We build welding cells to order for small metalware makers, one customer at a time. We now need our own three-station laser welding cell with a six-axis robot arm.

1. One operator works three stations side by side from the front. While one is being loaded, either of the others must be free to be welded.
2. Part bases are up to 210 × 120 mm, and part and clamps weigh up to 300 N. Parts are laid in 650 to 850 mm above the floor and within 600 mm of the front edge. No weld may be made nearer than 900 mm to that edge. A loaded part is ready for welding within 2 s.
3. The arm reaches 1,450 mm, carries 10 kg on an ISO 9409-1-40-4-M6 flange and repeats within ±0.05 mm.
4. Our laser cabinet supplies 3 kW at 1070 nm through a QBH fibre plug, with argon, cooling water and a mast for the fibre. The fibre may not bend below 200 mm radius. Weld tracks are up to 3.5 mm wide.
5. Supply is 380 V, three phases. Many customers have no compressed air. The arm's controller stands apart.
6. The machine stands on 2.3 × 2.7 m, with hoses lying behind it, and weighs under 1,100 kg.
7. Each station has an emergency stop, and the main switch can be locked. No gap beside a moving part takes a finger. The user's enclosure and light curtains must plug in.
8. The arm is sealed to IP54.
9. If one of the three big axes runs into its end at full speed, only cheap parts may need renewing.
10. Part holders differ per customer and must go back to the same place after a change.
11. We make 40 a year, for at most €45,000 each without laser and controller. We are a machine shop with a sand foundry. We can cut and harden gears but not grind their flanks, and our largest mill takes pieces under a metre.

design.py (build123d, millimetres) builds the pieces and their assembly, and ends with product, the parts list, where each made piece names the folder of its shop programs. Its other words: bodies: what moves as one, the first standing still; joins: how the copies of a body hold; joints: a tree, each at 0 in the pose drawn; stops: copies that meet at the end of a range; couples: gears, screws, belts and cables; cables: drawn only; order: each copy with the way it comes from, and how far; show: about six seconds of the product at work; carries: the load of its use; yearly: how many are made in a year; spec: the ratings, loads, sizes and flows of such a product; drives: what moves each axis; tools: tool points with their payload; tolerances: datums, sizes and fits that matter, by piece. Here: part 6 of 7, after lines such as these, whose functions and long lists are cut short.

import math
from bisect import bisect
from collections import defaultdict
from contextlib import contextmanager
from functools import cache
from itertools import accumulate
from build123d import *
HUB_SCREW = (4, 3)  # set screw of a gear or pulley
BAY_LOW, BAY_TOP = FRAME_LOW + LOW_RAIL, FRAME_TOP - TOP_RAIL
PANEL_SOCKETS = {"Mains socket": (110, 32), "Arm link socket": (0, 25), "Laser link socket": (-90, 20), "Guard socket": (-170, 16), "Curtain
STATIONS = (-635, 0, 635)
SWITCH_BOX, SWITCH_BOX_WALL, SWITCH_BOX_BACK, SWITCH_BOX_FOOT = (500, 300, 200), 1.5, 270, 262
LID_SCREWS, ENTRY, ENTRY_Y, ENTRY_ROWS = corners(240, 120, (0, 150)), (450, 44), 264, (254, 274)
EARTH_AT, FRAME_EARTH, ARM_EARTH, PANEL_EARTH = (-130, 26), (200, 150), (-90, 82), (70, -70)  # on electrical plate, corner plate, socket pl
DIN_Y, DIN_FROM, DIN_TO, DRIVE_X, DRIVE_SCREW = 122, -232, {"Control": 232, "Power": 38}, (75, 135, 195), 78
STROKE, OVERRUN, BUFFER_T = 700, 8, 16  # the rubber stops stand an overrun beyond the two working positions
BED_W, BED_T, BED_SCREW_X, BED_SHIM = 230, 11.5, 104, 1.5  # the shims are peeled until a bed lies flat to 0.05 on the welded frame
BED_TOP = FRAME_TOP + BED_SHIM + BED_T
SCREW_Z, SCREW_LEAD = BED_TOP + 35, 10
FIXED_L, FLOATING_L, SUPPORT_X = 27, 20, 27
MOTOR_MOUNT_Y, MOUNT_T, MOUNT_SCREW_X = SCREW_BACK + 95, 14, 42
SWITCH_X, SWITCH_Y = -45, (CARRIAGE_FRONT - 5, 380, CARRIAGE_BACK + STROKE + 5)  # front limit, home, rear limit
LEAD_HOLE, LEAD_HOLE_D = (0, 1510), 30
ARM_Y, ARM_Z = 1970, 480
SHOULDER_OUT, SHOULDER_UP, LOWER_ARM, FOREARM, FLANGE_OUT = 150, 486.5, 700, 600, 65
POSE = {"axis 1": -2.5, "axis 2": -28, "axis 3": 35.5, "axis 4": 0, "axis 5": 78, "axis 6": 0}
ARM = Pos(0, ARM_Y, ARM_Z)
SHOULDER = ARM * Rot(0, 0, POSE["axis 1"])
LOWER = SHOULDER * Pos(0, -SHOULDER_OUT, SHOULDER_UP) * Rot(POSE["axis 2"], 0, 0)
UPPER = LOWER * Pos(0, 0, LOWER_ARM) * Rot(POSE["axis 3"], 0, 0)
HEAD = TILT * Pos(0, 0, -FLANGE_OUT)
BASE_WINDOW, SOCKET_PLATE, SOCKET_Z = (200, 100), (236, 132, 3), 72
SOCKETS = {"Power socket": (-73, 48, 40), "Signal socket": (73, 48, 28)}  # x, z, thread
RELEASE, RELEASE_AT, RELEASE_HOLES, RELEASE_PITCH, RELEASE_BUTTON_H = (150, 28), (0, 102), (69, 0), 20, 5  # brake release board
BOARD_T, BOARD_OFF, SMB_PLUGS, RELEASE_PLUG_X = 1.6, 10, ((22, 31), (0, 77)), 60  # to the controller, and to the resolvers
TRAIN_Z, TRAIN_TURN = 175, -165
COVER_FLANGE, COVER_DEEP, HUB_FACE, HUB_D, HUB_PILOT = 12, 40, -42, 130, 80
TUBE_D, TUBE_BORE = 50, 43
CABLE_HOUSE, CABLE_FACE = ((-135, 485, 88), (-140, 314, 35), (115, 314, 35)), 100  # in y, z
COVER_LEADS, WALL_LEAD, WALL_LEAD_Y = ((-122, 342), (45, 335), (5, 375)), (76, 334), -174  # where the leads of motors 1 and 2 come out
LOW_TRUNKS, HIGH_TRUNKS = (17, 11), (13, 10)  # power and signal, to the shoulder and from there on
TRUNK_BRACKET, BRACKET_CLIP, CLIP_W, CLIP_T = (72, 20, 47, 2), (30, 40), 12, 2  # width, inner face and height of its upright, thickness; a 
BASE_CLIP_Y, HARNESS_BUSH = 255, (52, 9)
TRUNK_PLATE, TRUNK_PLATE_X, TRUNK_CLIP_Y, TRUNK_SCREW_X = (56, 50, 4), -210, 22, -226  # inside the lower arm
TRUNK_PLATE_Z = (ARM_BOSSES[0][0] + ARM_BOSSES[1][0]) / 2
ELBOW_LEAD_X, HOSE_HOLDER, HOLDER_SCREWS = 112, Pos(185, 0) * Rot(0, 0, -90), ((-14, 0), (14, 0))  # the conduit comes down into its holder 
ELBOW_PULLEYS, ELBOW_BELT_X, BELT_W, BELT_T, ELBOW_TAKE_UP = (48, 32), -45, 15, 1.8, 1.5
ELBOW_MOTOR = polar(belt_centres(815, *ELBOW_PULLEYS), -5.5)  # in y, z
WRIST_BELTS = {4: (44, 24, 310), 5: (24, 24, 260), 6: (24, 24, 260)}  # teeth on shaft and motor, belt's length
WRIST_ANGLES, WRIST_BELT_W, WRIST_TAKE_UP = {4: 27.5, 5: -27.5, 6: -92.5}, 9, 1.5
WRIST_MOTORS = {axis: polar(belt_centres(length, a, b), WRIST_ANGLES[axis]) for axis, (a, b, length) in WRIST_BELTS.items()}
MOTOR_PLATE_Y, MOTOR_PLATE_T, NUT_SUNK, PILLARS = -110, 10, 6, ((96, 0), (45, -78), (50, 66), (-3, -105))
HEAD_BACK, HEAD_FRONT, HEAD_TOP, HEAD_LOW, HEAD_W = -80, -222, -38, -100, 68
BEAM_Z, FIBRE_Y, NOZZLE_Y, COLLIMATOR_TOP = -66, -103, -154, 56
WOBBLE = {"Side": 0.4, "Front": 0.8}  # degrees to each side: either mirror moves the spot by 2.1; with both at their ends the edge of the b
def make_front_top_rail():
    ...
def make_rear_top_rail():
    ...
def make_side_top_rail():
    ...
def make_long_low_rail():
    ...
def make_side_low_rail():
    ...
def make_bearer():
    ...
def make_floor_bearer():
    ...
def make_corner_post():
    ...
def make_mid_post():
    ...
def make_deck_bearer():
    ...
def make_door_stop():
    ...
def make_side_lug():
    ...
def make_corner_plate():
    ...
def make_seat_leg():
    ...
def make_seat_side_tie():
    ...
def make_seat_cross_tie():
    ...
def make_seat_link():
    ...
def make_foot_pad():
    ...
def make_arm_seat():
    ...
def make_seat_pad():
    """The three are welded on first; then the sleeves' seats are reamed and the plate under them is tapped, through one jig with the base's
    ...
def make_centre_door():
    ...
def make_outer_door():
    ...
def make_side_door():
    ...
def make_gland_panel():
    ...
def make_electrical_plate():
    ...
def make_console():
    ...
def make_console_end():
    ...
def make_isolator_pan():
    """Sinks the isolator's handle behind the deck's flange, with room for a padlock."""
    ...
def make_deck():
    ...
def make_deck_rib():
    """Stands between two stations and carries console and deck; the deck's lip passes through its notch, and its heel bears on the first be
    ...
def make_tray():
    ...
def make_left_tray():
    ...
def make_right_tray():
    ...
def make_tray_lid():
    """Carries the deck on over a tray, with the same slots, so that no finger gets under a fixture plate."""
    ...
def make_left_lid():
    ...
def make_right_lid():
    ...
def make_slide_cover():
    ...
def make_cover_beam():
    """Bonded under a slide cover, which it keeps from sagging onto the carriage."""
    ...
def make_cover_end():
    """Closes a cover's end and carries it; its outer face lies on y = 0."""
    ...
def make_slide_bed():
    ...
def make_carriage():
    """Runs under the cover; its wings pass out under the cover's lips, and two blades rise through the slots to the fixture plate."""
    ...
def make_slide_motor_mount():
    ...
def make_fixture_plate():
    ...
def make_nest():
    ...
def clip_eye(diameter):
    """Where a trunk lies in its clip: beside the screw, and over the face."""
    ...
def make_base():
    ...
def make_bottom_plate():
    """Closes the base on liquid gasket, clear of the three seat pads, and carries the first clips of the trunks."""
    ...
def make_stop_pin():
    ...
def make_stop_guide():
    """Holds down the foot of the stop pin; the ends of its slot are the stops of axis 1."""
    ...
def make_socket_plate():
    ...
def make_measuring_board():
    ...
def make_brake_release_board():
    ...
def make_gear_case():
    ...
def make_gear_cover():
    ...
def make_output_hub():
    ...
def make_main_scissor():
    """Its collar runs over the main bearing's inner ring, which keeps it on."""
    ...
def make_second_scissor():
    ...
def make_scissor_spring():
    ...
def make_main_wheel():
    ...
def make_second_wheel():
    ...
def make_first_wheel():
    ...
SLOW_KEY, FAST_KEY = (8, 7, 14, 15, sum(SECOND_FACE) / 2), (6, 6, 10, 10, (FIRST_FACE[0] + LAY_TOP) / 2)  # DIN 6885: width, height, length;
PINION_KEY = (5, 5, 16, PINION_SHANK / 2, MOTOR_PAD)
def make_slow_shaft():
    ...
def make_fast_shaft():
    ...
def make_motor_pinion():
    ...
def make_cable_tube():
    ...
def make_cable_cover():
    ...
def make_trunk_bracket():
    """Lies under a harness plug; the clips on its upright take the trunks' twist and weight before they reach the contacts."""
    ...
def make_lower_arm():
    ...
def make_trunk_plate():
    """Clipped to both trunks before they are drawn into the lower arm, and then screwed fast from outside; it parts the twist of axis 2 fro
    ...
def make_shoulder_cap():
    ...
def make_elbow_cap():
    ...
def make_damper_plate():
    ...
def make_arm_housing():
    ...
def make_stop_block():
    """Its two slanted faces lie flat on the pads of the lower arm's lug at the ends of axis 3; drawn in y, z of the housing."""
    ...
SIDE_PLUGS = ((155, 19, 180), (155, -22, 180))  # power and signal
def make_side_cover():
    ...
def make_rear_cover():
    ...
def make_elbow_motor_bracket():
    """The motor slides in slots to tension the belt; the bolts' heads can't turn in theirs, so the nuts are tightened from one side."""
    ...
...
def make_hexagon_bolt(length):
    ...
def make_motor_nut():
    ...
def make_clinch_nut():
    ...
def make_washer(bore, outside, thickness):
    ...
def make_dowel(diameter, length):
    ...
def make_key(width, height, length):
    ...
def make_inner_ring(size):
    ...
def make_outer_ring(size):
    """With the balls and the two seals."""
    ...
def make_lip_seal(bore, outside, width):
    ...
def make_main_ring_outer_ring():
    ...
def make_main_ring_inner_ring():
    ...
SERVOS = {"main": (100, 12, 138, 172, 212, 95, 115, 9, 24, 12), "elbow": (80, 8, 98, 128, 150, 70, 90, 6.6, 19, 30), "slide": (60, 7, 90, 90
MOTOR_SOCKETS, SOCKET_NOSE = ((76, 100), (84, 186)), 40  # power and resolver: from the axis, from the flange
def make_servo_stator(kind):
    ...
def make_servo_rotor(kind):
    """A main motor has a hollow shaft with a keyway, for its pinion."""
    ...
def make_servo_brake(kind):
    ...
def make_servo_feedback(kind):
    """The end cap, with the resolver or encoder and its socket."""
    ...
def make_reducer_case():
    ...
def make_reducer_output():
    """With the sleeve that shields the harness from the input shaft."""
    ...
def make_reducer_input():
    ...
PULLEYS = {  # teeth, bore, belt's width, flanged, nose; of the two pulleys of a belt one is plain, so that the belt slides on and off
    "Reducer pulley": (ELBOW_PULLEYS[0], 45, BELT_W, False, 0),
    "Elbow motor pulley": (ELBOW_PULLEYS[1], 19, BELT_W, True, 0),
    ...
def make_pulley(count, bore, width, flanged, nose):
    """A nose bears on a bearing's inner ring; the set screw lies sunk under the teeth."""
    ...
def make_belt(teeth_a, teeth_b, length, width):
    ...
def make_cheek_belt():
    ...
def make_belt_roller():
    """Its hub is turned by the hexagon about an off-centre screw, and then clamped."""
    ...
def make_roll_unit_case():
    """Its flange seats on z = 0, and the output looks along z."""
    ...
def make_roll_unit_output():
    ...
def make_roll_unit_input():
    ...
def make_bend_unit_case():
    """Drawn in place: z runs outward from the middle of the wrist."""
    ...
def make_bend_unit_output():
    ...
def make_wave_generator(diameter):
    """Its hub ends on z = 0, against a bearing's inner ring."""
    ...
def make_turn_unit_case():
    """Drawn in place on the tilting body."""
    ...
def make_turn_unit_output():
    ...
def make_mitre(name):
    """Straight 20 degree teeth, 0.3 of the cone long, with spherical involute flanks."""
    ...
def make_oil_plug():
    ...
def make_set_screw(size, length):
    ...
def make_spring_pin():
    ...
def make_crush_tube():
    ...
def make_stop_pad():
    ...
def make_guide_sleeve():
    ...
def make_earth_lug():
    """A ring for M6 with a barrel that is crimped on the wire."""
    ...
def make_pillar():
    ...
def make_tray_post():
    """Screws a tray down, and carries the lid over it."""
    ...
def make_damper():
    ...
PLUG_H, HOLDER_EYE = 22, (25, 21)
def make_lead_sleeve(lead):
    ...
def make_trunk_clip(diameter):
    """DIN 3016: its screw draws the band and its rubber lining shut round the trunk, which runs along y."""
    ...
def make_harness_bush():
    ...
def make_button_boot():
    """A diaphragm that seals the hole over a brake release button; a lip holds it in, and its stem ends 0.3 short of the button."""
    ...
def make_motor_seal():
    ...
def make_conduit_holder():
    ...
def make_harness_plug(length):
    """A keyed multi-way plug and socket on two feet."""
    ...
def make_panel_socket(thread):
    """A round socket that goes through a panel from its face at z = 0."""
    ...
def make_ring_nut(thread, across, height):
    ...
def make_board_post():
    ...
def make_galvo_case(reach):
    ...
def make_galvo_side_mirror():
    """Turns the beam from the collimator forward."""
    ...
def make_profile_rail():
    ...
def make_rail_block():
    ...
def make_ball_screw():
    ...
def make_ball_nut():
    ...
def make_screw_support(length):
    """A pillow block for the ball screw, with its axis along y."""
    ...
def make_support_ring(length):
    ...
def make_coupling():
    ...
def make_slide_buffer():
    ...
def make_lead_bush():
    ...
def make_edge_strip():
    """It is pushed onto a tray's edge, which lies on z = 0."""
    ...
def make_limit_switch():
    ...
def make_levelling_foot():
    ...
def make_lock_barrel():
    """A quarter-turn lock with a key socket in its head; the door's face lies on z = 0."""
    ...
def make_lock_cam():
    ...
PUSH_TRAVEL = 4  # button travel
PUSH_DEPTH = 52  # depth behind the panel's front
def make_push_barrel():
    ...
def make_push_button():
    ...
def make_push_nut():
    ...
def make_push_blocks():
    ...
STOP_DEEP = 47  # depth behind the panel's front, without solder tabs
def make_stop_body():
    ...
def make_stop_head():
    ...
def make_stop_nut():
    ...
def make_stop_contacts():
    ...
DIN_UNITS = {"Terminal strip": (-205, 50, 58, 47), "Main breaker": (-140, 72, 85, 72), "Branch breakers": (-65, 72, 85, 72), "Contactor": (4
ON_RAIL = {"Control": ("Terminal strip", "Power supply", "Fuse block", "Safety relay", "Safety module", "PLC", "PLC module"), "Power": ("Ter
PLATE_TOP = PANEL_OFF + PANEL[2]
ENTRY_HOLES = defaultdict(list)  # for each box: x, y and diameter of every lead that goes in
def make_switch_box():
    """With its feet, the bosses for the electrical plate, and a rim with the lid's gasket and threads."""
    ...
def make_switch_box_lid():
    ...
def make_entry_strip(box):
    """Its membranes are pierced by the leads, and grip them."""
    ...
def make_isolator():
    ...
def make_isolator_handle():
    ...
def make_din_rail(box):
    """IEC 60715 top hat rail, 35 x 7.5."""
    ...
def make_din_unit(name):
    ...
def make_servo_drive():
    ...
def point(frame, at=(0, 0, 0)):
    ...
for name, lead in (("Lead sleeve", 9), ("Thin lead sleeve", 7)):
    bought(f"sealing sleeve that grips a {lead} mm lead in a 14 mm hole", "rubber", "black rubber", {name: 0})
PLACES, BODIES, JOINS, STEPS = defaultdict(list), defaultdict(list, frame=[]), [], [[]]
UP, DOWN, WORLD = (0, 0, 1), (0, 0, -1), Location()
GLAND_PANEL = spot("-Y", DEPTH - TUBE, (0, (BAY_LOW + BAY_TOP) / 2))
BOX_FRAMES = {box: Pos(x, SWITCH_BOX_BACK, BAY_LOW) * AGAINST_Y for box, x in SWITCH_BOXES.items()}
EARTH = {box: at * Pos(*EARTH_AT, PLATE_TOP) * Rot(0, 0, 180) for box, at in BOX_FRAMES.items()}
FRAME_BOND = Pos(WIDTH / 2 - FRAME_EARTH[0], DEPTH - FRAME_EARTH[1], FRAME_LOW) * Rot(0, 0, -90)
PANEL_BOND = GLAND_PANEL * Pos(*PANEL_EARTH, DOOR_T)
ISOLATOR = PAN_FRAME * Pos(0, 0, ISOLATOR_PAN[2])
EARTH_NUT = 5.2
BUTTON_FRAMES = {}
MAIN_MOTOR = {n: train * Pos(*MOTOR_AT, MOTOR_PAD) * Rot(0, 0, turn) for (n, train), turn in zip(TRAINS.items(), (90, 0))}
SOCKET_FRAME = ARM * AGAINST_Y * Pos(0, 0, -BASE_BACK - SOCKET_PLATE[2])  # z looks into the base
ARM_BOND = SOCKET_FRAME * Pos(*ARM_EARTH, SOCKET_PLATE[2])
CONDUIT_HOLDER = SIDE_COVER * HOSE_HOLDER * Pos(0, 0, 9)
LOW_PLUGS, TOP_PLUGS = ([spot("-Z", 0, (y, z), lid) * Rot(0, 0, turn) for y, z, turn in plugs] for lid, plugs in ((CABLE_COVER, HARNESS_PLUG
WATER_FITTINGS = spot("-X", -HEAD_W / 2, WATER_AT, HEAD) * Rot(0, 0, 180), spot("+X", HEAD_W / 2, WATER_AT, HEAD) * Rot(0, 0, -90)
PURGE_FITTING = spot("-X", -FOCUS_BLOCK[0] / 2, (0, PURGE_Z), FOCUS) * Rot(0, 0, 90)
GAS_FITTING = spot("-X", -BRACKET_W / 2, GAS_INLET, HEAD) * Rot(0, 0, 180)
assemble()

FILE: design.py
# ================================================================ cables and hoses
# Supply rails
#   380 V, 3 phases, neutral and earth, 16 A: mains socket > isolator > 4-pole main breaker > four 6 A branch breakers, each with its neutral
#   220 V, 3 x 2.8 A (8.4 A peak): three branch breakers > 4-pole contactor > one phase and the neutral to each servo drive
#   220 V, 1.3 A: the fourth branch breaker > power supply
#   24 V, 10 A: power supply > five 2 A fuses > PLC, its module, safety relay and contactor coil, button lamps, limit switches
#   Earth: the mains lead's core > earth bar of the power box > its electrical plate, the frame, and the control box's bar and plate; gland panel and arm each from their supply socket to a bolt beside it
#   400 V arm drives, 6 A (motors 1 and 2, 15 A peak), 2.5 A (motor 3), 1.5 A (motors 4 to 6): arm controller > power socket
#   24 V, 3 A for the six brakes: arm controller > power socket > brake release board
#   24 V, 0.5 A for the resolvers: arm controller > signal socket > measuring board
#   24 V, 2 A for the two wobble motors and 12 V, 0.3 A for the camera: laser cabinet > conduit
# The arm controller and the laser cabinet fuse what they feed. The laser (class 4) needs the user's enclosure, whose door switch goes to the guard socket;
#   its three loading openings each need a light curtain (14 mm beams, 160 in front of the fixture plate), which goes to the curtain socket
# The trunks are torsion cable for 360 degrees a metre. From clip to clip they twist by 200 at most: over 1040 on axis 1, 620 on axis 2 and 790 on axis 3.
#   They are drawn through the joints before their contacts go into the plugs.
# Loads and inputs
#   Motors and brakes 1 to 6: drives and brake outputs of the arm controller; power trunk, 36-pole harness plugs, one power lead each.
#     A 28 V suppressor diode across each brake lets it close in some 25 ms. To the shoulder the trunk is 17 thick, with 7 cores of 2.5, 12 of 0.75 and 7 of 0.5 mm2; from there on 13, with 13 of 0.75 and 5 of 0.5
#   Resolvers 1 to 6: measuring board; screened signal trunk (14 pairs of 0.14 mm2, 10 from the shoulder on), 40-pole signal plugs, one resolver lead each
#   Slide motors and encoders 1 to 3: a servo drive each, with a motor lead and an encoder lead; the drives take pulses from the PLC and report ready and in position
#   Nine limit switches and twelve push buttons: PLC inputs, one lead each; the lamps hang on PLC outputs in the same leads
#   Three emergency stops and the guard: a two-channel input each at the safety relay. Its outputs drop the contactor, all three outputs of its module,
#     the arm controller's contactors (arm link socket) and the laser's interlock (laser link socket)
#   Three light curtains: a two-channel input each at the safety module. A broken curtain brakes its own slide and then cuts its torque, by a lead to that drive alone,
#     so that one station is loaded while another is welded; the slide starts again only on its green button
#   Handshake: PLC module > arm link socket: station 1 to 3 in place and start go out; arm clear of station 1 to 3, weld done and fault come in
#   Wobble motors, camera, fibre, cooling water and argon for nozzle and gas pipe: from the laser cabinet, outside the arm through the conduit
CABLES = []
POWER, SIGNAL, HOSE, GREEN = "#e8720c rubber", "black rubber", "#ff2a2a plastic", "#7cb518 plastic"
FIBRE_BEND, LOOP_BEND = 210, 330  # the fibre bears 200; its loop is so long that it keeps 230 at the seams, and 220 with the wrist straight

CONDUIT_BIGHT = ((225, 920), (225, 1360), (665, 1360), (665, 600))  # its corners on the floor, from axis 1


def via(body, frame, *points):
    return [(body, (frame * Pos(p)).position) for p in points]


def cable(diameter, finish, *legs, radius=0):
    """Straight runs between corners, each corner rounded to 3.3 diameters, or to a given radius as far as there is room."""
    path, radius = [corner for leg in legs for corner in leg], radius or 3.3 * diameter
    runs = [b - a for (_, a), (_, b) in zip(path, path[1:])]
    wanted = [0, *(radius * math.tan(math.radians(a.get_angle(b)) / 2) for a, b in zip(runs, runs[1:])), 0]
    share = [min(1, (run.length - 2) / max(a + b, 1)) for run, a, b in zip(runs, wanted, wanted[1:])]
    ways = [run.normalized() for run in runs]
    marks = [(*path[0], ways[0])]
    for k, (body, corner) in enumerate(path[1:-1]):
        reach = wanted[k + 1] * min(share[k : k + 2])
        marks += [(body, corner - ways[k] * reach, ways[k]), (body, corner + ways[k + 1] * reach, ways[k + 1])] if reach > 2 else [(body, corner, ways[k + 1])]
    marks.append((*path[-1], ways[-1]))
    CABLES.append({"d": diameter, "finish": finish, "through": [[body, [round(v, 1) for v in at], [round(v, 3) for v in way]] for body, at, way in marks]})
    return CABLES[-1]["through"]


def wire_arm():
    plate = lambda *points: via("frame", SOCKET_FRAME, *points)
    shoulder = lambda *points: via("shoulder", SHOULDER, *points)
    upper = lambda *points: via("upper arm", UPPER, *points)
    contacts = TRUNK_BRACKET[3] + PLUG_H
    low_plug = lambda k, x, y, back: via("shoulder", LOW_PLUGS[k], (x, y, contacts + back), (x, y, contacts))
    top_plug = lambda k, x, y, back: via("upper arm", TOP_PLUGS[k], (x, y, contacts + back), (x, y, contacts))
    clipped = lambda side, d: (side * (BRACKET_CLIP[0] - clip_eye(d)[0]), TRUNK_BRACKET[1] - clip_eye(d)[1])
    (power_x, socket_z, _), (signal_x, *_) = SOCKETS.values()
    board = SOCKET_PLATE[2] + BOARD_OFF + BOARD_T
    cable(8, SIGNAL, plate((signal_x, socket_z, 18), (signal_x, socket_z, 70), (*SMB_PLUGS[0], 70), (*SMB_PLUGS[0], board + 9)), radius=25)
    cable(4, GREEN, plate((power_x + 12, socket_z + 6, 18), (power_x + 12, socket_z + 6, 45)), via("frame", ARM_BOND * Pos(0, 0, EARTH_NUT), (40, 0, 37), (40, 0, 3.4), (20, 0, 3.4)))  # earth wire
    cable(5, POWER, plate((power_x, socket_z + 13, 18), (power_x, socket_z + 13, 60), (-RELEASE_PLUG_X, RELEASE_AT[1], 60), (-RELEASE_PLUG_X, RELEASE_AT[1], board + 9)))
    # the trunks: from their clips in a loop round the base, up the middle of axis 1 to the plugs on the cable cover, and from there through axes 2 and 3 to those on the side cover
    starts = ((power_x, socket_z - 3, 18), (*SMB_PLUGS[1], board + 9))
    for k, (low, high, start, finish, side, off, rise) in enumerate(zip(LOW_TRUNKS, HIGH_TRUNKS, starts, (POWER, SIGNAL), (-1, 1), (-7, 8), (332, 308))):
        x, z = start[0], clip_eye(low)[1]
        loop = [(x, BASE_CLIP_Y + 40, z), (x, BASE_CLIP_Y - 65, z), (185 * side, 70, 20), (150 * side, -110, 30), (off, -120, 30), (off, 0, 30), (off, 0, TRAIN_Z - 20)]
        cable(low, finish, plate(start, (*start[:2], 64)), via("frame", ARM, *loop), shoulder((off, 0, TRAIN_Z + 100), (off, 0, rise)), low_plug(k, *clipped(side, low), CABLE_FACE - contacts - off))
        out, up = clip_eye(high)
        x, y = TRUNK_PLATE_X + TRUNK_PLATE[2] + up, side * (TRUNK_CLIP_Y - out)
        column = [(-160, off, 0), (-222, off, 0), (-212, off, 120), (x, y, TRUNK_PLATE_Z - 45), (x, y, TRUNK_PLATE_Z + 45), (-172, off, 400), (-162, off, LOWER_ARM), (-112, off, LOWER_ARM)]
        crossing = shoulder((4 + 4 * k, -SHOULDER_OUT, SHOULDER_UP - off), (-45, -SHOULDER_OUT, SHOULDER_UP - off))
        cable(high, finish, low_plug(k, *clipped(-side, high), 64)[::-1], crossing, via("lower arm", LOWER, *column), upper((-40, 0, -off), (12, 0, -off)), top_plug(k, *clipped(1, high), 114), radius=3.1 * high)
    # motors 1 and 2: out through the sleeves to the angled sockets
    cable(9, POWER, low_plug(0, 22, -10, 52)[::-1], shoulder((34, -116, WALL_LEAD[1] - 4), (WALL_LEAD[0], -150, WALL_LEAD[1])), via("shoulder", MAIN_MOTOR[2], (SOCKET_NOSE, *MOTOR_SOCKETS[0])), radius=28)
    for (y, z), (n, k), d, pin, out in zip(COVER_LEADS, ((2, 1), (1, 0), (1, 1)), (7, 9, 7), ((-12, -10, 38), (-12, -10, 46), (12, -10, 26)), (162, 150, 160)):
        cable(d, (POWER, SIGNAL)[k], low_plug(k, *pin)[::-1], shoulder((CABLE_FACE - contacts - pin[2], y, z), (out, y, z)), via("shoulder", MAIN_MOTOR[n], (SOCKET_NOSE + 32, *MOTOR_SOCKETS[k]), (SOCKET_NOSE, *MOTOR_SOCKETS[k])), radius=3.1 * d)
    # motors 3 to 6
    end = MOTOR_PLATE_Y + MOTOR_PLATE_T + SERVOS["wrist"][4] + 4
    for k, (d, finish) in enumerate(((6, POWER), (5, SIGNAL))):
        for axis, (x, z) in WRIST_MOTORS.items():
            x, y = x + 12 - 24 * k, {4: -2, 5: 6, 6: 14}[axis]
            cable(d, finish, upper((x, end, z), (x, SIDE_PLUGS[k][0] + y - 55 * (axis != 6), z)), top_plug(k, -y, -10, 45))
        z = ELBOW_MOTOR[1] + 8 - 16 * k
        cable(d, finish, upper((ELBOW_LEAD_X, ELBOW_MOTOR[0] - 46, z), (ELBOW_LEAD_X, 236, z)), top_plug(k, -23, 0, 32))


def wire_head():
    head = lambda *points: via("flange", HEAD, *points)
    holder = lambda *points: via("upper arm", CONDUIT_HOLDER * Pos(0, *HOLDER_EYE), *points)
    elbow = lambda at, *points: via("flange", at * Pos(0, 0, 11), *((0, y, 0) for y in points))
    plug, mouth, crest = COLLIMATOR_TOP + 57, COLLIMATOR_TOP + 260, COLLIMATOR_TOP + 680
    cable(6, HOSE, elbow(WATER_FITTINGS[1], 22, 45), head((52, -66, plug - 45), (52, FIBRE_Y, plug), (26, FIBRE_Y, plug)))  # water, from the head's body to the fibre plug
    lines = (
        (11, "#a9a9a5 plastic", (0, 0), head((0, FIBRE_Y, COLLIMATOR_TOP + 132))),  # fibre in its armour
        (6, HOSE, (-8, 4), elbow(WATER_FITTINGS[0], 22, 80) + head((-52, FIBRE_Y + 22, plug))),  # water in
        (6, HOSE, (-8, -4), head((-26, FIBRE_Y, plug), (-54, FIBRE_Y, plug))),  # water out
        (6, HOSE, (4, 8), elbow(GAS_FITTING, 22, 43) + head((-88, -62, 50), (-70, -56, 140), (25, -45, 135))),  # argon for the gas pipe
        (6, HOSE, (-2, -9), elbow(PURGE_FITTING, 22, 46) + head((-44, NOZZLE_Y - 30, 20))),  # argon for the nozzle
        (5, HOSE, (5, -8), head((0, NOZZLE_Y, HEAD_TOP + 86), (0, NOZZLE_Y, 110))),  # camera
        (3, SIGNAL, (9, 3), head((HEAD_W / 2 + 12, FIBRE_Y, BEAM_Z), (60, FIBRE_Y, BEAM_Z), (36, FIBRE_Y + 17, 60))),  # side wobble motor
        (3, SIGNAL, (9, -2), head((0, HEAD_FRONT - 12, BEAM_Z), (0, HEAD_FRONT - 25, BEAM_Z), (0, HEAD_FRONT - 25, -31), (22, NOZZLE_Y, -31), (20, FIBRE_Y - 19, 70))),  # front wobble motor
    )
    for d, finish, (x, y), points in lines:
        cable(d, finish, points, head((x, FIBRE_Y + y, mouth - 30), (x, FIBRE_Y + y, mouth)), radius=150)
    # All lines go on to the laser cabinet in one slit conduit, whose links lock at 200 radius. Its crest hangs from the mast of that cabinet
    # Behind the pedestal it lies loose on the floor in a bight, which pays out as the arm reaches forward
    back = via("frame", ARM, (48, 920, 380), (225, 920, 130), *((x, y, 14 - ARM_Z) for x, y in CONDUIT_BIGHT))
    loop = cable(28, SIGNAL, head((0, FIBRE_Y, mouth), (0, FIBRE_Y, crest)), holder((-640, 0, 0), (0, 0, 0)), radius=LOOP_BEND)
    loop[2][0] = "upper arm"  # only its first straight follows the head
    cable(28, SIGNAL, holder((0, 0, 0), (230, 0, 0)), via("upper arm", UPPER, (120, 720, -230)), back, radius=FIBRE_BEND)


def into_box(box, d, x, row, y, z):
    """The corners of a lead from behind a box, through its entry strip, and down onto a terminal at y, z."""
    ENTRY_HOLES[box].append((x, ENTRY_ROWS[row], d))
    return [point(BOX_FRAMES[box], p) for p in ((x, ENTRY_ROWS[row], -SWITCH_BOX_BACK / 2), (x, ENTRY_ROWS[row], PLATE_TOP + z), (x, y, PLATE_TOP + z))]


def wire_bench():
    run = lambda d, finish, *points: cable(d, finish, via("frame", WORLD, *points))
    over = lambda p, z: (p[0], p[1], z)

    def onto(name, d, x, row=0, box=None):
        middle, _, height, depth = DIN_UNITS[name]
        return into_box(box or next(box for box in ON_RAIL if name in ON_RAIL[box]), d, middle + x, row, DIN_Y + height / 2, max(3.4 * d - 8, depth * (0.3 + 0.28 * row)))

    onto_drive = lambda k, d, x, row: into_box("Power", d, DRIVE_X[k] + x, row, DIN_Y + 55, 141)
    under = lambda name, x: (DIN_UNITS[name][0] + x, DIN_Y - DIN_UNITS[name][2] / 2, PLATE_TOP + 0.45 * DIN_UNITS[name][3])
    under_drive = lambda k, x: (DRIVE_X[k] + x, DIN_Y - 55, PLATE_TOP + 141)
    lanes = iter(range(345, 0, -3))

    def lead(d, finish, points, end):
        lane, (x, y, z) = next(lanes), end[0]
        y += 70 if z < BAY_LOW + ENTRY_Y else 82  # the upper row rises behind the lower one
        run(d, finish, *points, over(points[-1], lane), (x, y, lane), (x, y, z), *end[1:])

    # inside the boxes
    links = [("Power", 8, under("Main breaker", 5), under("Branch breakers", -15)), ("Power", 8, under("Branch breakers", -3), under("Contactor", -19)), ("Power", 4, under("Main breaker", -19), under("Terminal strip", 18))]
    links += [("Power", 7, under("Contactor", 10 * k - 2), under_drive(k, -7)) for k in range(3)]
    links += [("Control", 5, under("Terminal strip", 15), under("Power supply", -15)), ("Control", 5, under("Power supply", 5), under("Fuse block", -10))]
    links += [("Control", 4, under("Fuse block", 6 * k - 3), under(name, x)) for k, (name, x) in enumerate((("Safety relay", -5), ("PLC", -60), ("PLC module", 0)))] + [("Control", 4, under("Safety relay", 12), under("PLC", -80))]
    for k, (box, d, a, b) in enumerate(links):
        cable(d, SIGNAL, via("frame", BOX_FRAMES[box], a, (a[0], 32, a[2]), (b[0], 32, b[2]), b), radius=3.1 * d)
    for box, at in BOX_FRAMES.items():  # earth wires, 6 mm2
        bar = under("Terminal strip", -5)
        cable(4, GREEN, via("frame", at, bar, (bar[0], EARTH_AT[1], bar[2])), via("frame", EARTH[box] * Pos(0, 0, EARTH_NUT), (45, 0, 3.4), (20, 0, 3.4)))
    # from the gland panel
    terminal = lambda x: [point(ISOLATOR, (x, 0, z)) for z in (62, 124)]
    socket = lambda name, x=0: [point(GLAND_PANEL, (PANEL_SOCKETS[name][0] + x, 0, z)) for z in (18, 130)]
    run(14, SIGNAL, *socket("Mains socket"), over(terminal(-16)[1], (BAY_LOW + BAY_TOP) / 2), *terminal(-16)[::-1])
    cable(4, GREEN, via("frame", GLAND_PANEL * Pos(PANEL_SOCKETS["Mains socket"][0], -10), (0, 0, 18), (0, 0, 45)), via("frame", PANEL_BOND * Pos(0, 0, EARTH_NUT), (40, 0, 37), (40, 0, 3.4), (20, 0, 3.4)))
    leads = [(14, [*terminal(16), (terminal(16)[1][0], 560, BAY_LOW + ENTRY_ROWS[0])], onto("Main breaker", 14, 0)), (7, socket("Arm link socket", -5), onto("Safety relay", 7, -16)), (7, socket("Arm link socket", 5), onto("PLC module", 7, 0)), (7, socket("Laser link socket"), onto("Safety relay", 7, -5)), (6, socket("Guard socket"), onto("Safety relay", 6, 6)), (6, socket("Curtain socket"), onto("Safety module", 6, 5))]
    for d, points, end in leads:
        run(d, SIGNAL, *points, (end[0][0], end[0][1] + 200, end[0][2]), *end[1:])
    lead(4, GREEN, [point(FRAME_BOND, (x, 0, 3.4)) for x in (20, 80)], onto("Terminal strip", 4, -15, box="Power"))
    # from box to box
    pairs = [(7, onto("Branch breakers", 7, 25), onto("Terminal strip", 7, 5, 1, "Control")), (4, onto("Terminal strip", 4, 10, box="Power"), onto("Terminal strip", 4, -15, box="Control"))]
    pairs += [(5, onto("Contactor", 5, 0), onto("Safety relay", 5, 17)), *((4, onto_drive(k, 4, 0, 0), onto("Safety module", 4, *pole)) for k, pole in enumerate(((-6, 0), (-6, 1), (5, 1))))]
    pairs += [(5, onto_drive(k, 5, 9, 0), onto("PLC", 5, 77 - 14 * k, 1)) for k in range(3)]
    for k, (d, a, b) in enumerate(pairs):
        y = SWITCH_BOX_BACK + 60 + 9 * k
        run(d, GREEN if k == 1 else SIGNAL, *a[:0:-1], (a[0][0], y, a[0][2]), (b[0][0], y, b[0][2]), *b[1:])
    # from the slides and the console
    for k, x in enumerate(STATIONS):
        for d, finish, side in ((7, POWER, -1), (6, SIGNAL, 1)):
            motor = MOTOR_MOUNT_Y + SERVOS["slide"][4] + 4
            lead(d, finish, [(x + 12 * side, motor, SCREW_Z), (x + 6 * side, LEAD_HOLE[1], SCREW_Z)], onto_drive(k, d, -8 * (side < 0), side > 0))
        for j, y in enumerate(SWITCH_Y):
            lead(4, SIGNAL, [(x + SWITCH_X, y, BED_TOP - 22)], onto("PLC", 4, 14 * (3 * k + j) - 77, 1))
    for k, (kind, at) in enumerate(BUTTON_FRAMES.values()):
        start = (-5, 0, -PUSH_DEPTH if kind == "Button" else -STOP_DEEP)
        end = onto("PLC", 5, 14 * (k - k // 5) - 77) if kind == "Button" else onto("Safety relay", 5, 11 * (k // 5) - 16, 1)
        bend, gap = point(at, (*start[:2], -75)), BAY_TOP - 12
        lead(5, SIGNAL, [point(at, start), bend, over(bend, gap), (bend[0], SWITCH_BOX_BACK + 35, gap)], end)


wire_arm()
wire_head()
wire_bench()

HOME = {name: 0 for name in POSE}
ABOVE = (-36.9, 52.4, -19.3, 0, -28.7, -13.4)
SEAM = ((-44.4, 67.9, -26.2, 9.2, -29.5, -27.4), (-37.4, 62.8, -14.1, 0, -44, -13.9), (-29, 59.9, -4.5, -22, -54.8, 14.5))
SHOW = [
    {"move": {"start 1": PUSH_TRAVEL}, "seconds": 0.2},
    {"move": {"start 1": 0, "slide 1": STROKE, **dict(zip(POSE, ABOVE))}, "seconds": 2.1},
    {"move": dict(zip(POSE, SEAM[0])), "seconds": 0.6},
    {"light": True, "move": {**dict(zip(POSE, SEAM[1])), "side mirror": WOBBLE["Side"], "front mirror": -WOBBLE["Front"]}, "seconds": 0.9, "steady": True},
    {"light": True, "move": {**dict(zip(POSE, SEAM[2])), "side mirror": -WOBBLE["Side"], "front mirror": WOBBLE["Front"]}, "seconds": 0.9, "steady": True},
    {"move": {**dict(zip(POSE, ABOVE)), "side mirror": 0, "front mirror": 0}, "seconds": 0.6},
    {"move": {"slide 1": 0, **HOME}, "seconds": 2.1},
]

if __name__ == "__main__":
    assembly = Compound(children=[
        *[at * make_corner_plate() for at in PLACES["Corner plate"]],  # Corner plate
        *[at * make_long_low_rail() for at in PLACES["Long low rail"]],  # Long low rail
        *[at * make_side_low_rail() for at in PLACES["Side low rail"]],  # Side low rail
        *[at * make_corner_post() for at in PLACES["Corner post"]],  # Corner post
        *[at * make_floor_bearer() for at in PLACES["Floor bearer"]],  # Floor bearer
        *[at * make_mid_post() for at in PLACES["Mid post"]],  # Mid post
        *[at * make_front_top_rail() for at in PLACES["Front top rail"]],  # Front top rail
        *[at * make_rear_top_rail() for at in PLACES["Rear top rail"]],  # Rear top rail
        *[at * make_side_top_rail() for at in PLACES["Side top rail"]],  # Side top rail
        *[at * make_bearer() for at in PLACES["Bearer"]],  # Bearer
        *[at * make_deck_rib() for at in PLACES["Deck rib"]],  # Deck rib
        *[at * make_deck_bearer() for at in PLACES["Deck bearer"]],  # Deck bearer
        *[at * make_side_lug() for at in PLACES["Side lug"]],  # Side lug
        *[at * make_door_stop() for at in PLACES["Door stop"]],  # Door stop
        *[at * make_seat_link() for at in PLACES["Seat link"]],  # Seat link
        *[at * make_seat_leg() for at in PLACES["Seat leg"]],  # Seat leg
        *[at * make_seat_side_tie() for at in PLACES["Seat side tie"]],  # Seat side tie
        *[at * make_seat_cross_tie() for at in PLACES["Seat cross tie"]],  # Seat cross tie
        *[at * make_foot_pad() for at in PLACES["Foot pad"]],  # Foot pad
        *[at * make_arm_seat() for at in PLACES["Arm seat"]],  # Arm seat
        *[at * make_seat_pad() for at in PLACES["Seat pad"]],  # Seat pad
        *[at * make_levelling_foot() for at in PLACES["Levelling foot"]],  # Levelling foot
        *[at * make_ring_nut(20, 30, 18) for at in PLACES["Foot nut"]],  # Foot nut
        *[at * make_cap_screw(5, 8) for at in PLACES["Cap screw M5x8"]],  # Cap screw M5x8
        *[at * make_outer_door() for at in PLACES["Outer door"]],  # Outer door
        *[at * make_lock_barrel() for at in PLACES["Lock barrel"]],  # Lock barrel
        *[at * make_ring_nut(19, 24, 4) for at in PLACES["Lock nut"]],  # Lock nut
        *[at * make_lock_cam() for at in PLACES["Lock cam"]],  # Lock cam
        *[at * make_centre_door() for at in PLACES["Centre door"]],  # Centre door
        *[at * make_side_door() for at in PLACES["Side door"]],  # Side door
        *[at * make_earth_lug() for at in PLACES["Earth lug"]],  # Earth lug
        *[at * make_washer(6.1, 11.8, 1.6) for at in PLACES["Earth lock washer"]],  # Earth lock washer
        *[at * make_cap_screw(6, 16) for at in PLACES["Cap screw M6x16"]],  # Cap screw M6x16
        *[at * make_switch_box() for at in PLACES["Switch box"]],  # Switch box
        *[at * make_entry_strip("Control") for at in PLACES["Control entry strip"]],  # Control entry strip
        *[at * make_electrical_plate() for at in PLACES["Electrical plate"]],  # Electrical plate
        *[at * make_clinch_nut() for at in PLACES["Clinch nut"]],  # Clinch nut
        *[at * make_hexagon_bolt(20) for at in PLACES["Earth bolt"]],  # Earth bolt
        *[at * make_ring_nut(6, 10, 5.2) for at in PLACES["Earth nut"]],  # Earth nut
        *[at * make_din_rail("Control") for at in PLACES["Control DIN rail"]],  # Control DIN rail
        *[at * make_button_screw(4, 8) for at in PLACES["Button screw M4x8"]],  # Button screw M4x8
        *[at * make_din_unit("Terminal strip") for at in PLACES["Terminal strip"]],  # Terminal strip
        *[at * make_din_unit("Power supply") for at in PLACES["Power supply"]],  # Power supply
        *[at * make_din_unit("Fuse block") for at in PLACES["Fuse block"]],  # Fuse block
        *[at * make_din_unit("Safety relay") for at in PLACES["Safety relay"]],  # Safety relay
        *[at * make_din_unit("Safety module") for at in PLACES["Safety module"]],  # Safety module
        *[at * make_din_unit("PLC") for at in PLACES["PLC"]],  # PLC
        *[at * make_din_unit("PLC module") for at in PLACES["PLC module"]],  # PLC module
        *[at * make_button_screw(5, 10) for at in PLACES["Button screw M5x10"]],  # Button screw M5x10
        *[at * make_switch_box_lid() for at in PLACES["Switch box lid"]],  # Switch box lid
        *[at * make_entry_strip("Power") for at in PLACES["Power entry strip"]],  # Power entry strip
        *[at * make_din_rail("Power") for at in PLACES["Power DIN rail"]],  # Power DIN rail
        *[at * make_din_unit("Main breaker") for at in PLACES["Main breaker"]],  # Main breaker
        *[at * make_din_unit("Branch breakers") for at in PLACES["Branch breakers"]],  # Branch breakers
        *[at * make_din_unit("Contactor") for at in PLACES["Contactor"]],  # Contactor
        *[at * make_servo_drive() for at in PLACES["Servo drive"]],  # Servo drive
        *[at * make_cap_screw(4, 10) for at in PLACES["Cap screw M4x10"]],  # Cap screw M4x10
        *[at * make_gland_panel() for at in PLACES["Gland panel"]],  # Gland panel
        *[at * make_panel_socket(32) for at in PLACES["Mains socket"]],  # Mains socket
        *[at * make_ring_nut(32, 36, 5) for at in PLACES["Mains socket nut"]],  # Mains socket nut
        *[at * make_panel_socket(25) for at in PLACES["Arm link socket"]],  # Arm link socket
        *[at * make_ring_nut(25, 30, 5) for at in PLACES["Arm link socket nut"]],  # Arm link socket nut
        *[at * make_panel_socket(20) for at in PLACES["Laser link socket"]],  # Laser link socket
        *[at * make_ring_nut(20, 24, 5) for at in PLACES["Laser link socket nut"]],  # Laser link socket nut
        *[at * make_panel_socket(16) for at in PLACES["Guard socket"]],  # Guard socket
        *[at * make_ring_nut(16, 20, 5) for at in PLACES["Guard socket nut"]],  # Guard socket nut
        *[at * make_panel_socket(12) for at in PLACES["Curtain socket"]],  # Curtain socket
        *[at * make_ring_nut(12, 17, 5) for at in PLACES["Curtain socket nut"]],  # Curtain socket nut
        *[at * make_isolator_handle() for at in PLACES["Isolator handle"]],  # Isolator handle
        *[at * make_isolator() for at in PLACES["Isolator"]],  # Isolator
        *[at * make_deck() for at in PLACES["Deck"]],  # Deck
        *[at * make_isolator_pan() for at in PLACES["Isolator pan"]],  # Isolator pan
        *[at * make_washer(6.6, 22, BED_SHIM) for at in PLACES["Bed shim"]],  # Bed shim
        *[at * make_slide_bed() for at in PLACES["Slide bed"]],  # Slide bed
        *[at * make_dowel(5, 12) for at in PLACES["Rail pin"]],  # Rail pin
        *[at * make_lead_bush() for at in PLACES["Lead bush"]],  # Lead bush
        *[at * make_cap_screw(6, 20) for at in PLACES["Cap screw M6x20"]],  # Cap screw M6x20
        *[at * make_limit_switch() for at in PLACES["Limit switch"]],  # Limit switch
        *[at * make_profile_rail() for at in PLACES["Profile rail"]],  # Profile rail
        *[at * make_cap_screw(5, 20) for at in PLACES["Cap screw M5x20"]],  # Cap screw M5x20
        *[at * make_rail_block() for at in PLACES["Rail block"]],  # Rail block
        *[at * make_carriage() for at in PLACES["Carriage"]],  # Carriage
        *[at * make_ball_screw() for at in PLACES["Ball screw"]],  # Ball screw
        *[at * make_ball_nut() for at in PLACES["Ball nut"]],  # Ball nut
        *[at * make_slide_buffer() for at in PLACES["Slide buffer"]],  # Slide buffer
        *[at * make_screw_support(FLOATING_L) for at in PLACES["Floating support"]],  # Floating support
        *[at * make_support_ring(FLOATING_L) for at in PLACES["Floating support ring"]],  # Floating support ring
        *[at * make_screw_support(FIXED_L) for at in PLACES["Fixed support"]],  # Fixed support
        *[at * make_support_ring(FIXED_L) for at in PLACES["Fixed support ring"]],  # Fixed support ring
        *[at * make_ring_nut(15, 22, 10) for at in PLACES["Screw lock nut"]],  # Screw lock nut
        *[at * make_coupling() for at in PLACES["Coupling"]],  # Coupling
        *[at * make_cap_screw(6, 45) for at in PLACES["Cap screw M6x45"]],  # Cap screw M6x45
        *[at * make_slide_motor_mount() for at in PLACES["Slide motor mount"]],  # Slide motor mount
        *[at * make_cap_screw(6, 25) for at in PLACES["Cap screw M6x25"]],  # Cap screw M6x25
        *[at * make_servo_rotor("slide") for at in PLACES["Slide motor rotor"]],  # Slide motor rotor
        *[at * make_servo_stator("slide") for at in PLACES["Slide motor stator"]],  # Slide motor stator
        *[at * make_servo_feedback("slide") for at in PLACES["Slide motor encoder"]],  # Slide motor encoder
        *[at * make_set_screw(5, 8) for at in PLACES["Set screw"]],  # Set screw
        *[at * make_cover_end() for at in PLACES["Cover end"]],  # Cover end
        *[at * make_slide_cover() for at in PLACES["Slide cover"]],  # Slide cover
        *[at * make_cover_beam() for at in PLACES["Cover beam"]],  # Cover beam
        *[at * make_tray() for at in PLACES["Tray"]],  # Tray
        *[at * make_left_tray() for at in PLACES["Left tray"]],  # Left tray
        *[at * make_right_tray() for at in PLACES["Right tray"]],  # Right tray
        *[at * make_edge_strip() for at in PLACES["Edge strip"]],  # Edge strip
        *[at * make_tray_post() for at in PLACES["Tray post"]],  # Tray post
        *[at * make_tray_lid() for at in PLACES["Tray lid"]],  # Tray lid
        *[at * make_left_lid() for at in PLACES["Left lid"]],  # Left lid
        *[at * make_right_lid() for at in PLACES["Right lid"]],  # Right lid
        *[at * make_console() for at in PLACES["Console"]],  # Console
        *[at * make_console_end() for at in PLACES["Console end"]],  # Console end
        *[at * make_push_barrel() for at in PLACES["Button barrel"]],  # Button barrel
        *[at * make_push_button() for at in PLACES["Green button"]],  # Green button
        *[at * make_push_button() for at in PLACES["Red button"]],  # Red button
        *[at * make_push_button() for at in PLACES["Yellow button"]],  # Yellow button
        *[at * make_stop_body() for at in PLACES["Stop barrel"]],  # Stop barrel
        *[at * make_stop_head() for at in PLACES["Mushroom"]],  # Mushroom
        *[at * make_push_nut() for at in PLACES["Button nut"]],  # Button nut
        *[at * make_push_blocks() for at in PLACES["Button contacts"]],  # Button contacts
        *[at * make_stop_nut() for at in PLACES["Stop nut"]],  # Stop nut
        *[at * make_stop_contacts() for at in PLACES["Stop contacts"]],  # Stop contacts
        *[at * make_dowel(6, 20) for at in PLACES["Fixture dowel"]],  # Fixture dowel
        *[at * make_fixture_plate() for at in PLACES["Fixture plate"]],  # Fixture plate
        *[at * make_dowel(5, 12) for at in PLACES["Nest dowel"]],  # Nest dowel
        *[at * make_nest() for at in PLACES["Nest"]],  # Nest
        *[at * make_button_screw(6, 12) for at in PLACES["Button screw M6x12"]],  # Button screw M6x12
        *[at * make_guide_sleeve() for at in PLACES["Guide sleeve"]],  # Guide sleeve
        *[at * make_gear_case() for at in PLACES["Gear case"]],  # Gear case
        *[at * make_lead_sleeve(9) for at in PLACES["Lead sleeve"]],  # Lead sleeve
        *[at * make_cable_tube() for at in PLACES["Cable tube"]],  # Cable tube
        *[at * make_inner_ring("6203") for at in PLACES["Bearing 6203 inner ring"]],  # Bearing 6203 inner ring
        *[at * make_outer_ring("6203") for at in PLACES["Bearing 6203 outer ring"]],  # Bearing 6203 outer ring
        *[at * make_inner_ring("NJ205") for at in PLACES["Bearing NJ205 inner ring"]],  # Bearing NJ205 inner ring
        *[at * make_outer_ring("NJ205") for at in PLACES["Bearing NJ205 outer ring"]],  # Bearing NJ205 outer ring
        *[at * make_fast_shaft() for at in PLACES["Fast shaft"]],  # Fast shaft
        *[at * make_key(*FAST_KEY[:3]) for at in PLACES["Fast key"]],  # Fast key

        *[at * make_first_wheel() for at in PLACES["First wheel"]],  # First wheel
        *[at * make_slow_shaft() for at in PLACES["Slow shaft"]],  # Slow shaft
        *[at * make_key(*SLOW_KEY[:3]) for at in PLACES["Slow key"]],  # Slow key
        *[at * make_second_wheel() for at in PLACES["Second wheel"]],  # Second wheel
        *[at * make_scissor_spring() for at in PLACES["Scissor spring"]],  # Scissor spring
        *[at * make_second_scissor() for at in PLACES["Second scissor"]],  # Second scissor
        *[at * make_spring_pin() for at in PLACES["Scissor pin"]],  # Scissor pin
        *[at * make_gear_cover() for at in PLACES["Gear cover"]],  # Gear cover
        *[at * make_dowel(8, 22) for at in PLACES["Cover dowel"]],  # Cover dowel
        *[at * make_main_ring_inner_ring() for at in PLACES["Main bearing inner ring"]],  # Main bearing inner ring
        *[at * make_main_ring_outer_ring() for at in PLACES["Main bearing outer ring"]],  # Main bearing outer ring
        *[at * make_cap_screw(8, 30) for at in PLACES["Cap screw M8x30"]],  # Cap screw M8x30
        *[at * make_lip_seal(HUB_D, 160, 11) for at in PLACES["Hub seal"]],  # Hub seal
        *[at * make_output_hub() for at in PLACES["Output hub"]],  # Output hub
        *[at * make_dowel(8, 20) for at in PLACES["Hub dowel"]],  # Hub dowel
        *[at * make_main_wheel() for at in PLACES["Main wheel"]],  # Main wheel
        *[at * make_main_scissor() for at in PLACES["Main scissor"]],  # Main scissor
        *[at * make_cap_screw(8, 25) for at in PLACES["Cap screw M8x25"]],  # Cap screw M8x25
        *[at * make_lip_seal(TUBE_D, 68, 8) for at in PLACES["Tube seal"]],  # Tube seal
        *[at * make_oil_plug() for at in PLACES["Oil plug"]],  # Oil plug
        *[at * make_cap_screw(8, 25) for at in PLACES["Painted cap screw M8x25"]],  # Painted cap screw M8x25
        *[at * make_crush_tube() for at in PLACES["Crush tube"]],  # Crush tube
        *[at * make_stop_pad() for at in PLACES["Stop pad"]],  # Stop pad
        *[at * make_base() for at in PLACES["Base"]],  # Base
        *[at * make_harness_bush() for at in PLACES["Harness bush"]],  # Harness bush
        *[at * make_stop_pin() for at in PLACES["Stop pin"]],  # Stop pin
        *[at * make_stop_guide() for at in PLACES["Stop guide"]],  # Stop guide
        *[at * make_cap_screw(8, 50) for at in PLACES["Cap screw M8x50"]],  # Cap screw M8x50
        *[at * make_bottom_plate() for at in PLACES["Bottom plate"]],  # Bottom plate
        *[at * make_trunk_clip(17) for at in PLACES["Trunk clip 17"]],  # Trunk clip 17
        *[at * make_trunk_clip(11) for at in PLACES["Trunk clip 11"]],  # Trunk clip 11
        *[at * make_trunk_clip(13) for at in PLACES["Trunk clip 13"]],  # Trunk clip 13
        *[at * make_trunk_clip(10) for at in PLACES["Trunk clip 10"]],  # Trunk clip 10
        *[at * make_button_screw(4, 6) for at in PLACES["Button screw M4x6"]],  # Button screw M4x6
        *[at * make_cap_screw(8, 55) for at in PLACES["Cap screw M8x55"]],  # Cap screw M8x55
        *[at * make_washer(17, 30, 3) for at in PLACES["Foot washer"]],  # Foot washer
        *[at * make_cap_screw(16, 70) for at in PLACES["Cap screw M16x70"]],  # Cap screw M16x70
        *[at * make_motor_seal() for at in PLACES["Motor seal"]],  # Motor seal
        *[at * make_servo_rotor("main") for at in PLACES["Main motor rotor"]],  # Main motor rotor
        *[at * make_servo_stator("main") for at in PLACES["Main motor stator"]],  # Main motor stator
        *[at * make_servo_feedback("main") for at in PLACES["Main motor resolver"]],  # Main motor resolver
        *[at * make_servo_brake("main") for at in PLACES["Main motor brake"]],  # Main motor brake
        *[at * make_motor_pinion() for at in PLACES["Motor pinion"]],  # Motor pinion
        *[at * make_key(*PINION_KEY[:3]) for at in PLACES["Pinion key"]],  # Pinion key
        *[at * make_socket_plate() for at in PLACES["Socket plate"]],  # Socket plate
        *[at * make_button_boot() for at in PLACES["Button boot"]],  # Button boot
        *[at * make_panel_socket(40) for at in PLACES["Power socket"]],  # Power socket
        *[at * make_ring_nut(40, 46, 5) for at in PLACES["Power socket nut"]],  # Power socket nut
        *[at * make_panel_socket(28) for at in PLACES["Signal socket"]],  # Signal socket
        *[at * make_ring_nut(28, 32, 5) for at in PLACES["Signal socket nut"]],  # Signal socket nut
        *[at * make_board_post() for at in PLACES["Board post"]],  # Board post
        *[at * make_button_screw(3, 6) for at in PLACES["Button screw M3x6"]],  # Button screw M3x6
        *[at * make_measuring_board() for at in PLACES["Measuring board"]],  # Measuring board
        *[at * make_brake_release_board() for at in PLACES["Brake release board"]],  # Brake release board
        *[at * make_cable_cover() for at in PLACES["Cable cover"]],  # Cable cover
        *[at * make_trunk_bracket() for at in PLACES["Trunk bracket"]],  # Trunk bracket
        *[at * make_harness_plug(64) for at in PLACES["Harness plug"]],  # Harness plug
        *[at * make_harness_plug(56) for at in PLACES["Signal plug"]],  # Signal plug
        *[at * make_cap_screw(6, 16) for at in PLACES["Painted cap screw M6x16"]],  # Painted cap screw M6x16
        *[at * make_lead_sleeve(7) for at in PLACES["Thin lead sleeve"]],  # Thin lead sleeve
        *[at * make_lower_arm() for at in PLACES["Lower arm"]],  # Lower arm
        *[at * make_trunk_plate() for at in PLACES["Trunk plate"]],  # Trunk plate
        *[at * make_cap_screw(5, 20) for at in PLACES["Painted cap screw M5x20"]],  # Painted cap screw M5x20
        *[at * make_washer(8.4, 21, 4) for at in PLACES["Hub washer"]],  # Hub washer
        *[at * make_damper_plate() for at in PLACES["Damper plate"]],  # Damper plate
        *[at * make_damper() for at in PLACES["Damper"]],  # Damper
        *[at * make_washer(6.4, 18, 1.6) for at in PLACES["Damper washer"]],  # Damper washer
        *[at * make_button_screw(6, 25) for at in PLACES["Button screw M6x25"]],  # Button screw M6x25
        *[at * make_arm_housing() for at in PLACES["Arm housing"]],  # Arm housing
        *[at * make_reducer_case() for at in PLACES["Reducer case"]],  # Reducer case
        *[at * make_reducer_output() for at in PLACES["Reducer output"]],  # Reducer output
        *[at * make_reducer_input() for at in PLACES["Reducer input"]],  # Reducer input
        *[at * make_pulley(*PULLEYS["Reducer pulley"]) for at in PLACES["Reducer pulley"]],  # Reducer pulley
        *[at * make_set_screw(*HUB_SCREW) for at in PLACES["Hub screw"]],  # Hub screw
        *[at * make_cap_screw(6, 20) for at in PLACES["Painted cap screw M6x20"]],  # Painted cap screw M6x20
        *[at * make_stop_block() for at in PLACES["Stop block"]],  # Stop block
        *[at * make_cap_screw(8, 35) for at in PLACES["Cap screw M8x35"]],  # Cap screw M8x35
        *[at * make_elbow_motor_bracket() for at in PLACES["Elbow motor bracket"]],  # Elbow motor bracket
        *[at * make_cap_screw(6, 12) for at in PLACES["Cap screw M6x12"]],  # Cap screw M6x12
        *[at * make_servo_rotor("elbow") for at in PLACES["Elbow motor rotor"]],  # Elbow motor rotor
        *[at * make_servo_stator("elbow") for at in PLACES["Elbow motor stator"]],  # Elbow motor stator
        *[at * make_servo_feedback("elbow") for at in PLACES["Elbow motor resolver"]],  # Elbow motor resolver
        *[at * make_servo_brake("elbow") for at in PLACES["Elbow motor brake"]],  # Elbow motor brake
        *[at * make_pulley(*PULLEYS["Elbow motor pulley"]) for at in PLACES["Elbow motor pulley"]],  # Elbow motor pulley
        *[at * make_hexagon_bolt(25) for at in PLACES["Motor bolt"]],  # Motor bolt
        *[at * make_motor_nut() for at in PLACES["Motor nut"]],  # Motor nut
        *[at * make_belt(*ELBOW_PULLEYS, 815, BELT_W) for at in PLACES["Elbow belt"]],  # Elbow belt
        *[at * make_dowel(6, 16) for at in PLACES["Neck dowel"]],  # Neck dowel
        *[at * make_neck() for at in PLACES["Neck"]],  # Neck
        *[at * make_roll_unit_case() for at in PLACES["Roll unit case"]],  # Roll unit case
        *[at * make_roll_unit_output() for at in PLACES["Roll unit output"]],  # Roll unit output
        *[at * make_roll_unit_input() for at in PLACES["Roll unit input"]],  # Roll unit input
        *[at * make_roll_shaft() for at in PLACES["Roll shaft"]],  # Roll shaft
        *[at * make_cap_screw(3, 10) for at in PLACES["Cap screw M3x10"]],  # Cap screw M3x10
        *[at * make_cap_screw(4, 20) for at in PLACES["Cap screw M4x20"]],  # Cap screw M4x20
        *[at * make_inner_ring("6010") for at in PLACES["Bearing 6010 inner ring"]],  # Bearing 6010 inner ring
        *[at * make_outer_ring("6010") for at in PLACES["Bearing 6010 outer ring"]],  # Bearing 6010 outer ring
        *[at * make_forearm_tube() for at in PLACES["Forearm tube"]],  # Forearm tube
        *[at * make_cap_screw(4, 45) for at in PLACES["Cap screw M4x45"]],  # Cap screw M4x45
        *[at * make_wrist_housing() for at in PLACES["Wrist housing"]],  # Wrist housing
        *[at * make_bend_carrier() for at in PLACES["Bend carrier"]],  # Bend carrier
        *[at * make_inner_ring("6805") for at in PLACES["Bearing 6805 inner ring"]],  # Bearing 6805 inner ring
        *[at * make_outer_ring("6805") for at in PLACES["Bearing 6805 outer ring"]],  # Bearing 6805 outer ring
        *[at * make_bend_spacer() for at in PLACES["Bend spacer"]],  # Bend spacer
        *[at * make_bend_shaft() for at in PLACES["Bend shaft"]],  # Bend shaft
        *[at * make_mitre("Bend mitre") for at in PLACES["Bend mitre"]],  # Bend mitre
        *[at * make_inner_ring("6800") for at in PLACES["Bearing 6800 inner ring"]],  # Bearing 6800 inner ring
        *[at * make_outer_ring("6800") for at in PLACES["Bearing 6800 outer ring"]],  # Bearing 6800 outer ring
        *[at * make_turn_shaft() for at in PLACES["Turn shaft"]],  # Turn shaft
        *[at * make_mitre("Turn mitre") for at in PLACES["Turn mitre"]],  # Turn mitre
        *[at * make_cap_screw(4, 16) for at in PLACES["Cap screw M4x16"]],  # Cap screw M4x16
        *[at * make_tilt_body() for at in PLACES["Tilt body"]],  # Tilt body
        *[at * make_inner_ring("6900") for at in PLACES["Bearing 6900 inner ring"]],  # Bearing 6900 inner ring
        *[at * make_outer_ring("6900") for at in PLACES["Bearing 6900 outer ring"]],  # Bearing 6900 outer ring
        *[at * make_turn_input_shaft() for at in PLACES["Turn input shaft"]],  # Turn input shaft
        *[at * make_tilt_cap() for at in PLACES["Tilt cap"]],  # Tilt cap
        *[at * make_inner_ring("698") for at in PLACES["Bearing 698 inner ring"]],  # Bearing 698 inner ring
        *[at * make_outer_ring("698") for at in PLACES["Bearing 698 outer ring"]],  # Bearing 698 outer ring
        *[at * make_button_screw(3, 8) for at in PLACES["Painted button screw M3x8"]],  # Painted button screw M3x8
        *[at * make_turn_unit_case() for at in PLACES["Turn unit case"]],  # Turn unit case
        *[at * make_turn_unit_output() for at in PLACES["Turn unit output"]],  # Turn unit output
        *[at * make_wave_generator(39.8) for at in PLACES["Turn wave generator"]],  # Turn wave generator
        *[at * make_cap_screw(3, 30) for at in PLACES["Cap screw M3x30"]],  # Cap screw M3x30
        *[at * make_tool_flange() for at in PLACES["Tool flange"]],  # Tool flange
        *[at * make_cap_screw(4, 12) for at in PLACES["Cap screw M4x12"]],  # Cap screw M4x12
        *[at * make_bend_cheek() for at in PLACES["Bend cheek"]],  # Bend cheek
        *[at * make_cross_spacer() for at in PLACES["Cross spacer"]],  # Cross spacer
        *[at * make_bend_cross_shaft() for at in PLACES["Bend cross shaft"]],  # Bend cross shaft
        *[at * make_mitre("Bend cross mitre") for at in PLACES["Bend cross mitre"]],  # Bend cross mitre
        *[at * make_pulley(*PULLEYS["Wrist pulley"]) for at in PLACES["Wrist pulley"]],  # Wrist pulley
        *[at * make_pulley(*PULLEYS["Plain wrist pulley"]) for at in PLACES["Plain wrist pulley"]],  # Plain wrist pulley
        *[at * make_bend_unit_case() for at in PLACES["Bend unit case"]],  # Bend unit case
        *[at * make_bend_unit_output() for at in PLACES["Bend unit output"]],  # Bend unit output
        *[at * make_wave_generator(50) for at in PLACES["Bend wave generator"]],  # Bend wave generator
        *[at * make_cap_screw(3, 20) for at in PLACES["Cap screw M3x20"]],  # Cap screw M3x20
        *[at * make_bend_input_shaft() for at in PLACES["Bend input shaft"]],  # Bend input shaft
        *[at * make_cheek_belt() for at in PLACES["Cheek belt"]],  # Cheek belt
        *[at * make_belt_roller() for at in PLACES["Belt roller"]],  # Belt roller
        *[at * make_cap_screw(5, 12) for at in PLACES["Cap screw M5x12"]],  # Cap screw M5x12
        *[at * make_wrist_cap() for at in PLACES["Wrist cap"]],  # Wrist cap
        *[at * make_cap_screw(4, 30) for at in PLACES["Cap screw M4x30"]],  # Cap screw M4x30
        *[at * make_hollow_trunnion() for at in PLACES["Hollow trunnion"]],  # Hollow trunnion
        *[at * make_turn_cross_shaft() for at in PLACES["Turn cross shaft"]],  # Turn cross shaft
        *[at * make_turn_cheek() for at in PLACES["Turn cheek"]],  # Turn cheek
        *[at * make_inner_ring("6806") for at in PLACES["Bearing 6806 inner ring"]],  # Bearing 6806 inner ring
        *[at * make_outer_ring("6806") for at in PLACES["Bearing 6806 outer ring"]],  # Bearing 6806 outer ring
        *[at * make_dowel(5, 12) for at in PLACES["Wrist dowel"]],  # Wrist dowel
        *[at * make_cap_screw(6, 45) for at in PLACES["Painted cap screw M6x45"]],  # Painted cap screw M6x45
        *[at * make_inner_ring("6905") for at in PLACES["Bearing 6905 inner ring"]],  # Bearing 6905 inner ring
        *[at * make_outer_ring("6905") for at in PLACES["Bearing 6905 outer ring"]],  # Bearing 6905 outer ring
        *[at * make_turn_spacer() for at in PLACES["Turn spacer"]],  # Turn spacer
        *[at * make_pulley(*PULLEYS["Roll pulley"]) for at in PLACES["Roll pulley"]],  # Roll pulley
        *[at * make_belt(*WRIST_BELTS[4], WRIST_BELT_W) for at in PLACES["Roll belt"]],  # Roll belt
        *[at * make_pulley(*PULLEYS["Bend pulley"]) for at in PLACES["Bend pulley"]],  # Bend pulley
        *[at * make_belt(*WRIST_BELTS[5], WRIST_BELT_W) for at in PLACES["Wrist belt"]],  # Wrist belt
        *[at * make_motor_plate() for at in PLACES["Motor plate"]],  # Motor plate
        *[at * make_pillar() for at in PLACES["Pillar"]],  # Pillar
        *[at * make_servo_rotor("wrist") for at in PLACES["Wrist motor rotor"]],  # Wrist motor rotor
        *[at * make_servo_stator("wrist") for at in PLACES["Wrist motor stator"]],  # Wrist motor stator
        *[at * make_servo_feedback("wrist") for at in PLACES["Wrist motor resolver"]],  # Wrist motor resolver
        *[at * make_servo_brake("wrist") for at in PLACES["Wrist motor brake"]],  # Wrist motor brake
        *[at * make_pulley(*PULLEYS["Wrist motor pulley"]) for at in PLACES["Wrist motor pulley"]],  # Wrist motor pulley
        *[at * make_ring_nut(5, 8, 4.7) for at in PLACES["Wrist motor nut"]],  # Wrist motor nut
        *[at * make_cap_screw(5, 16) for at in PLACES["Cap screw M5x16"]],  # Cap screw M5x16
        *[at * make_cap_screw(6, 30) for at in PLACES["Painted cap screw M6x30"]],  # Painted cap screw M6x30
        *[at * make_cap_screw(8, 30) for at in PLACES["Painted cap screw M8x30"]],  # Painted cap screw M8x30
        *[at * make_rear_cover() for at in PLACES["Rear cover"]],  # Rear cover
        *[at * make_side_cover() for at in PLACES["Side cover"]],  # Side cover
        *[at * make_conduit_holder() for at in PLACES["Conduit holder"]],  # Conduit holder
        *[at * make_shoulder_cap() for at in PLACES["Shoulder cap"]],  # Shoulder cap
        *[at * make_button_screw(5, 10) for at in PLACES["Painted button screw M5x10"]],  # Painted button screw M5x10
        *[at * make_elbow_cap() for at in PLACES["Elbow cap"]],  # Elbow cap
        *[at * make_button_screw(4, 10) for at in PLACES["Painted button screw M4x10"]],  # Painted button screw M4x10
        *[at * make_head_bracket() for at in PLACES["Head bracket"]],  # Head bracket
        *[at * make_dowel(6, 16) for at in PLACES["Tool dowel"]],  # Tool dowel
        *[at * make_head_body() for at in PLACES["Head body"]],  # Head body
        *[at * make_galvo_case(18) for at in PLACES["Side galvo case"]],  # Side galvo case
        *[at * make_galvo_side_mirror() for at in PLACES["Side galvo mirror"]],  # Side galvo mirror
        *[at * make_galvo_case(50) for at in PLACES["Front galvo case"]],  # Front galvo case
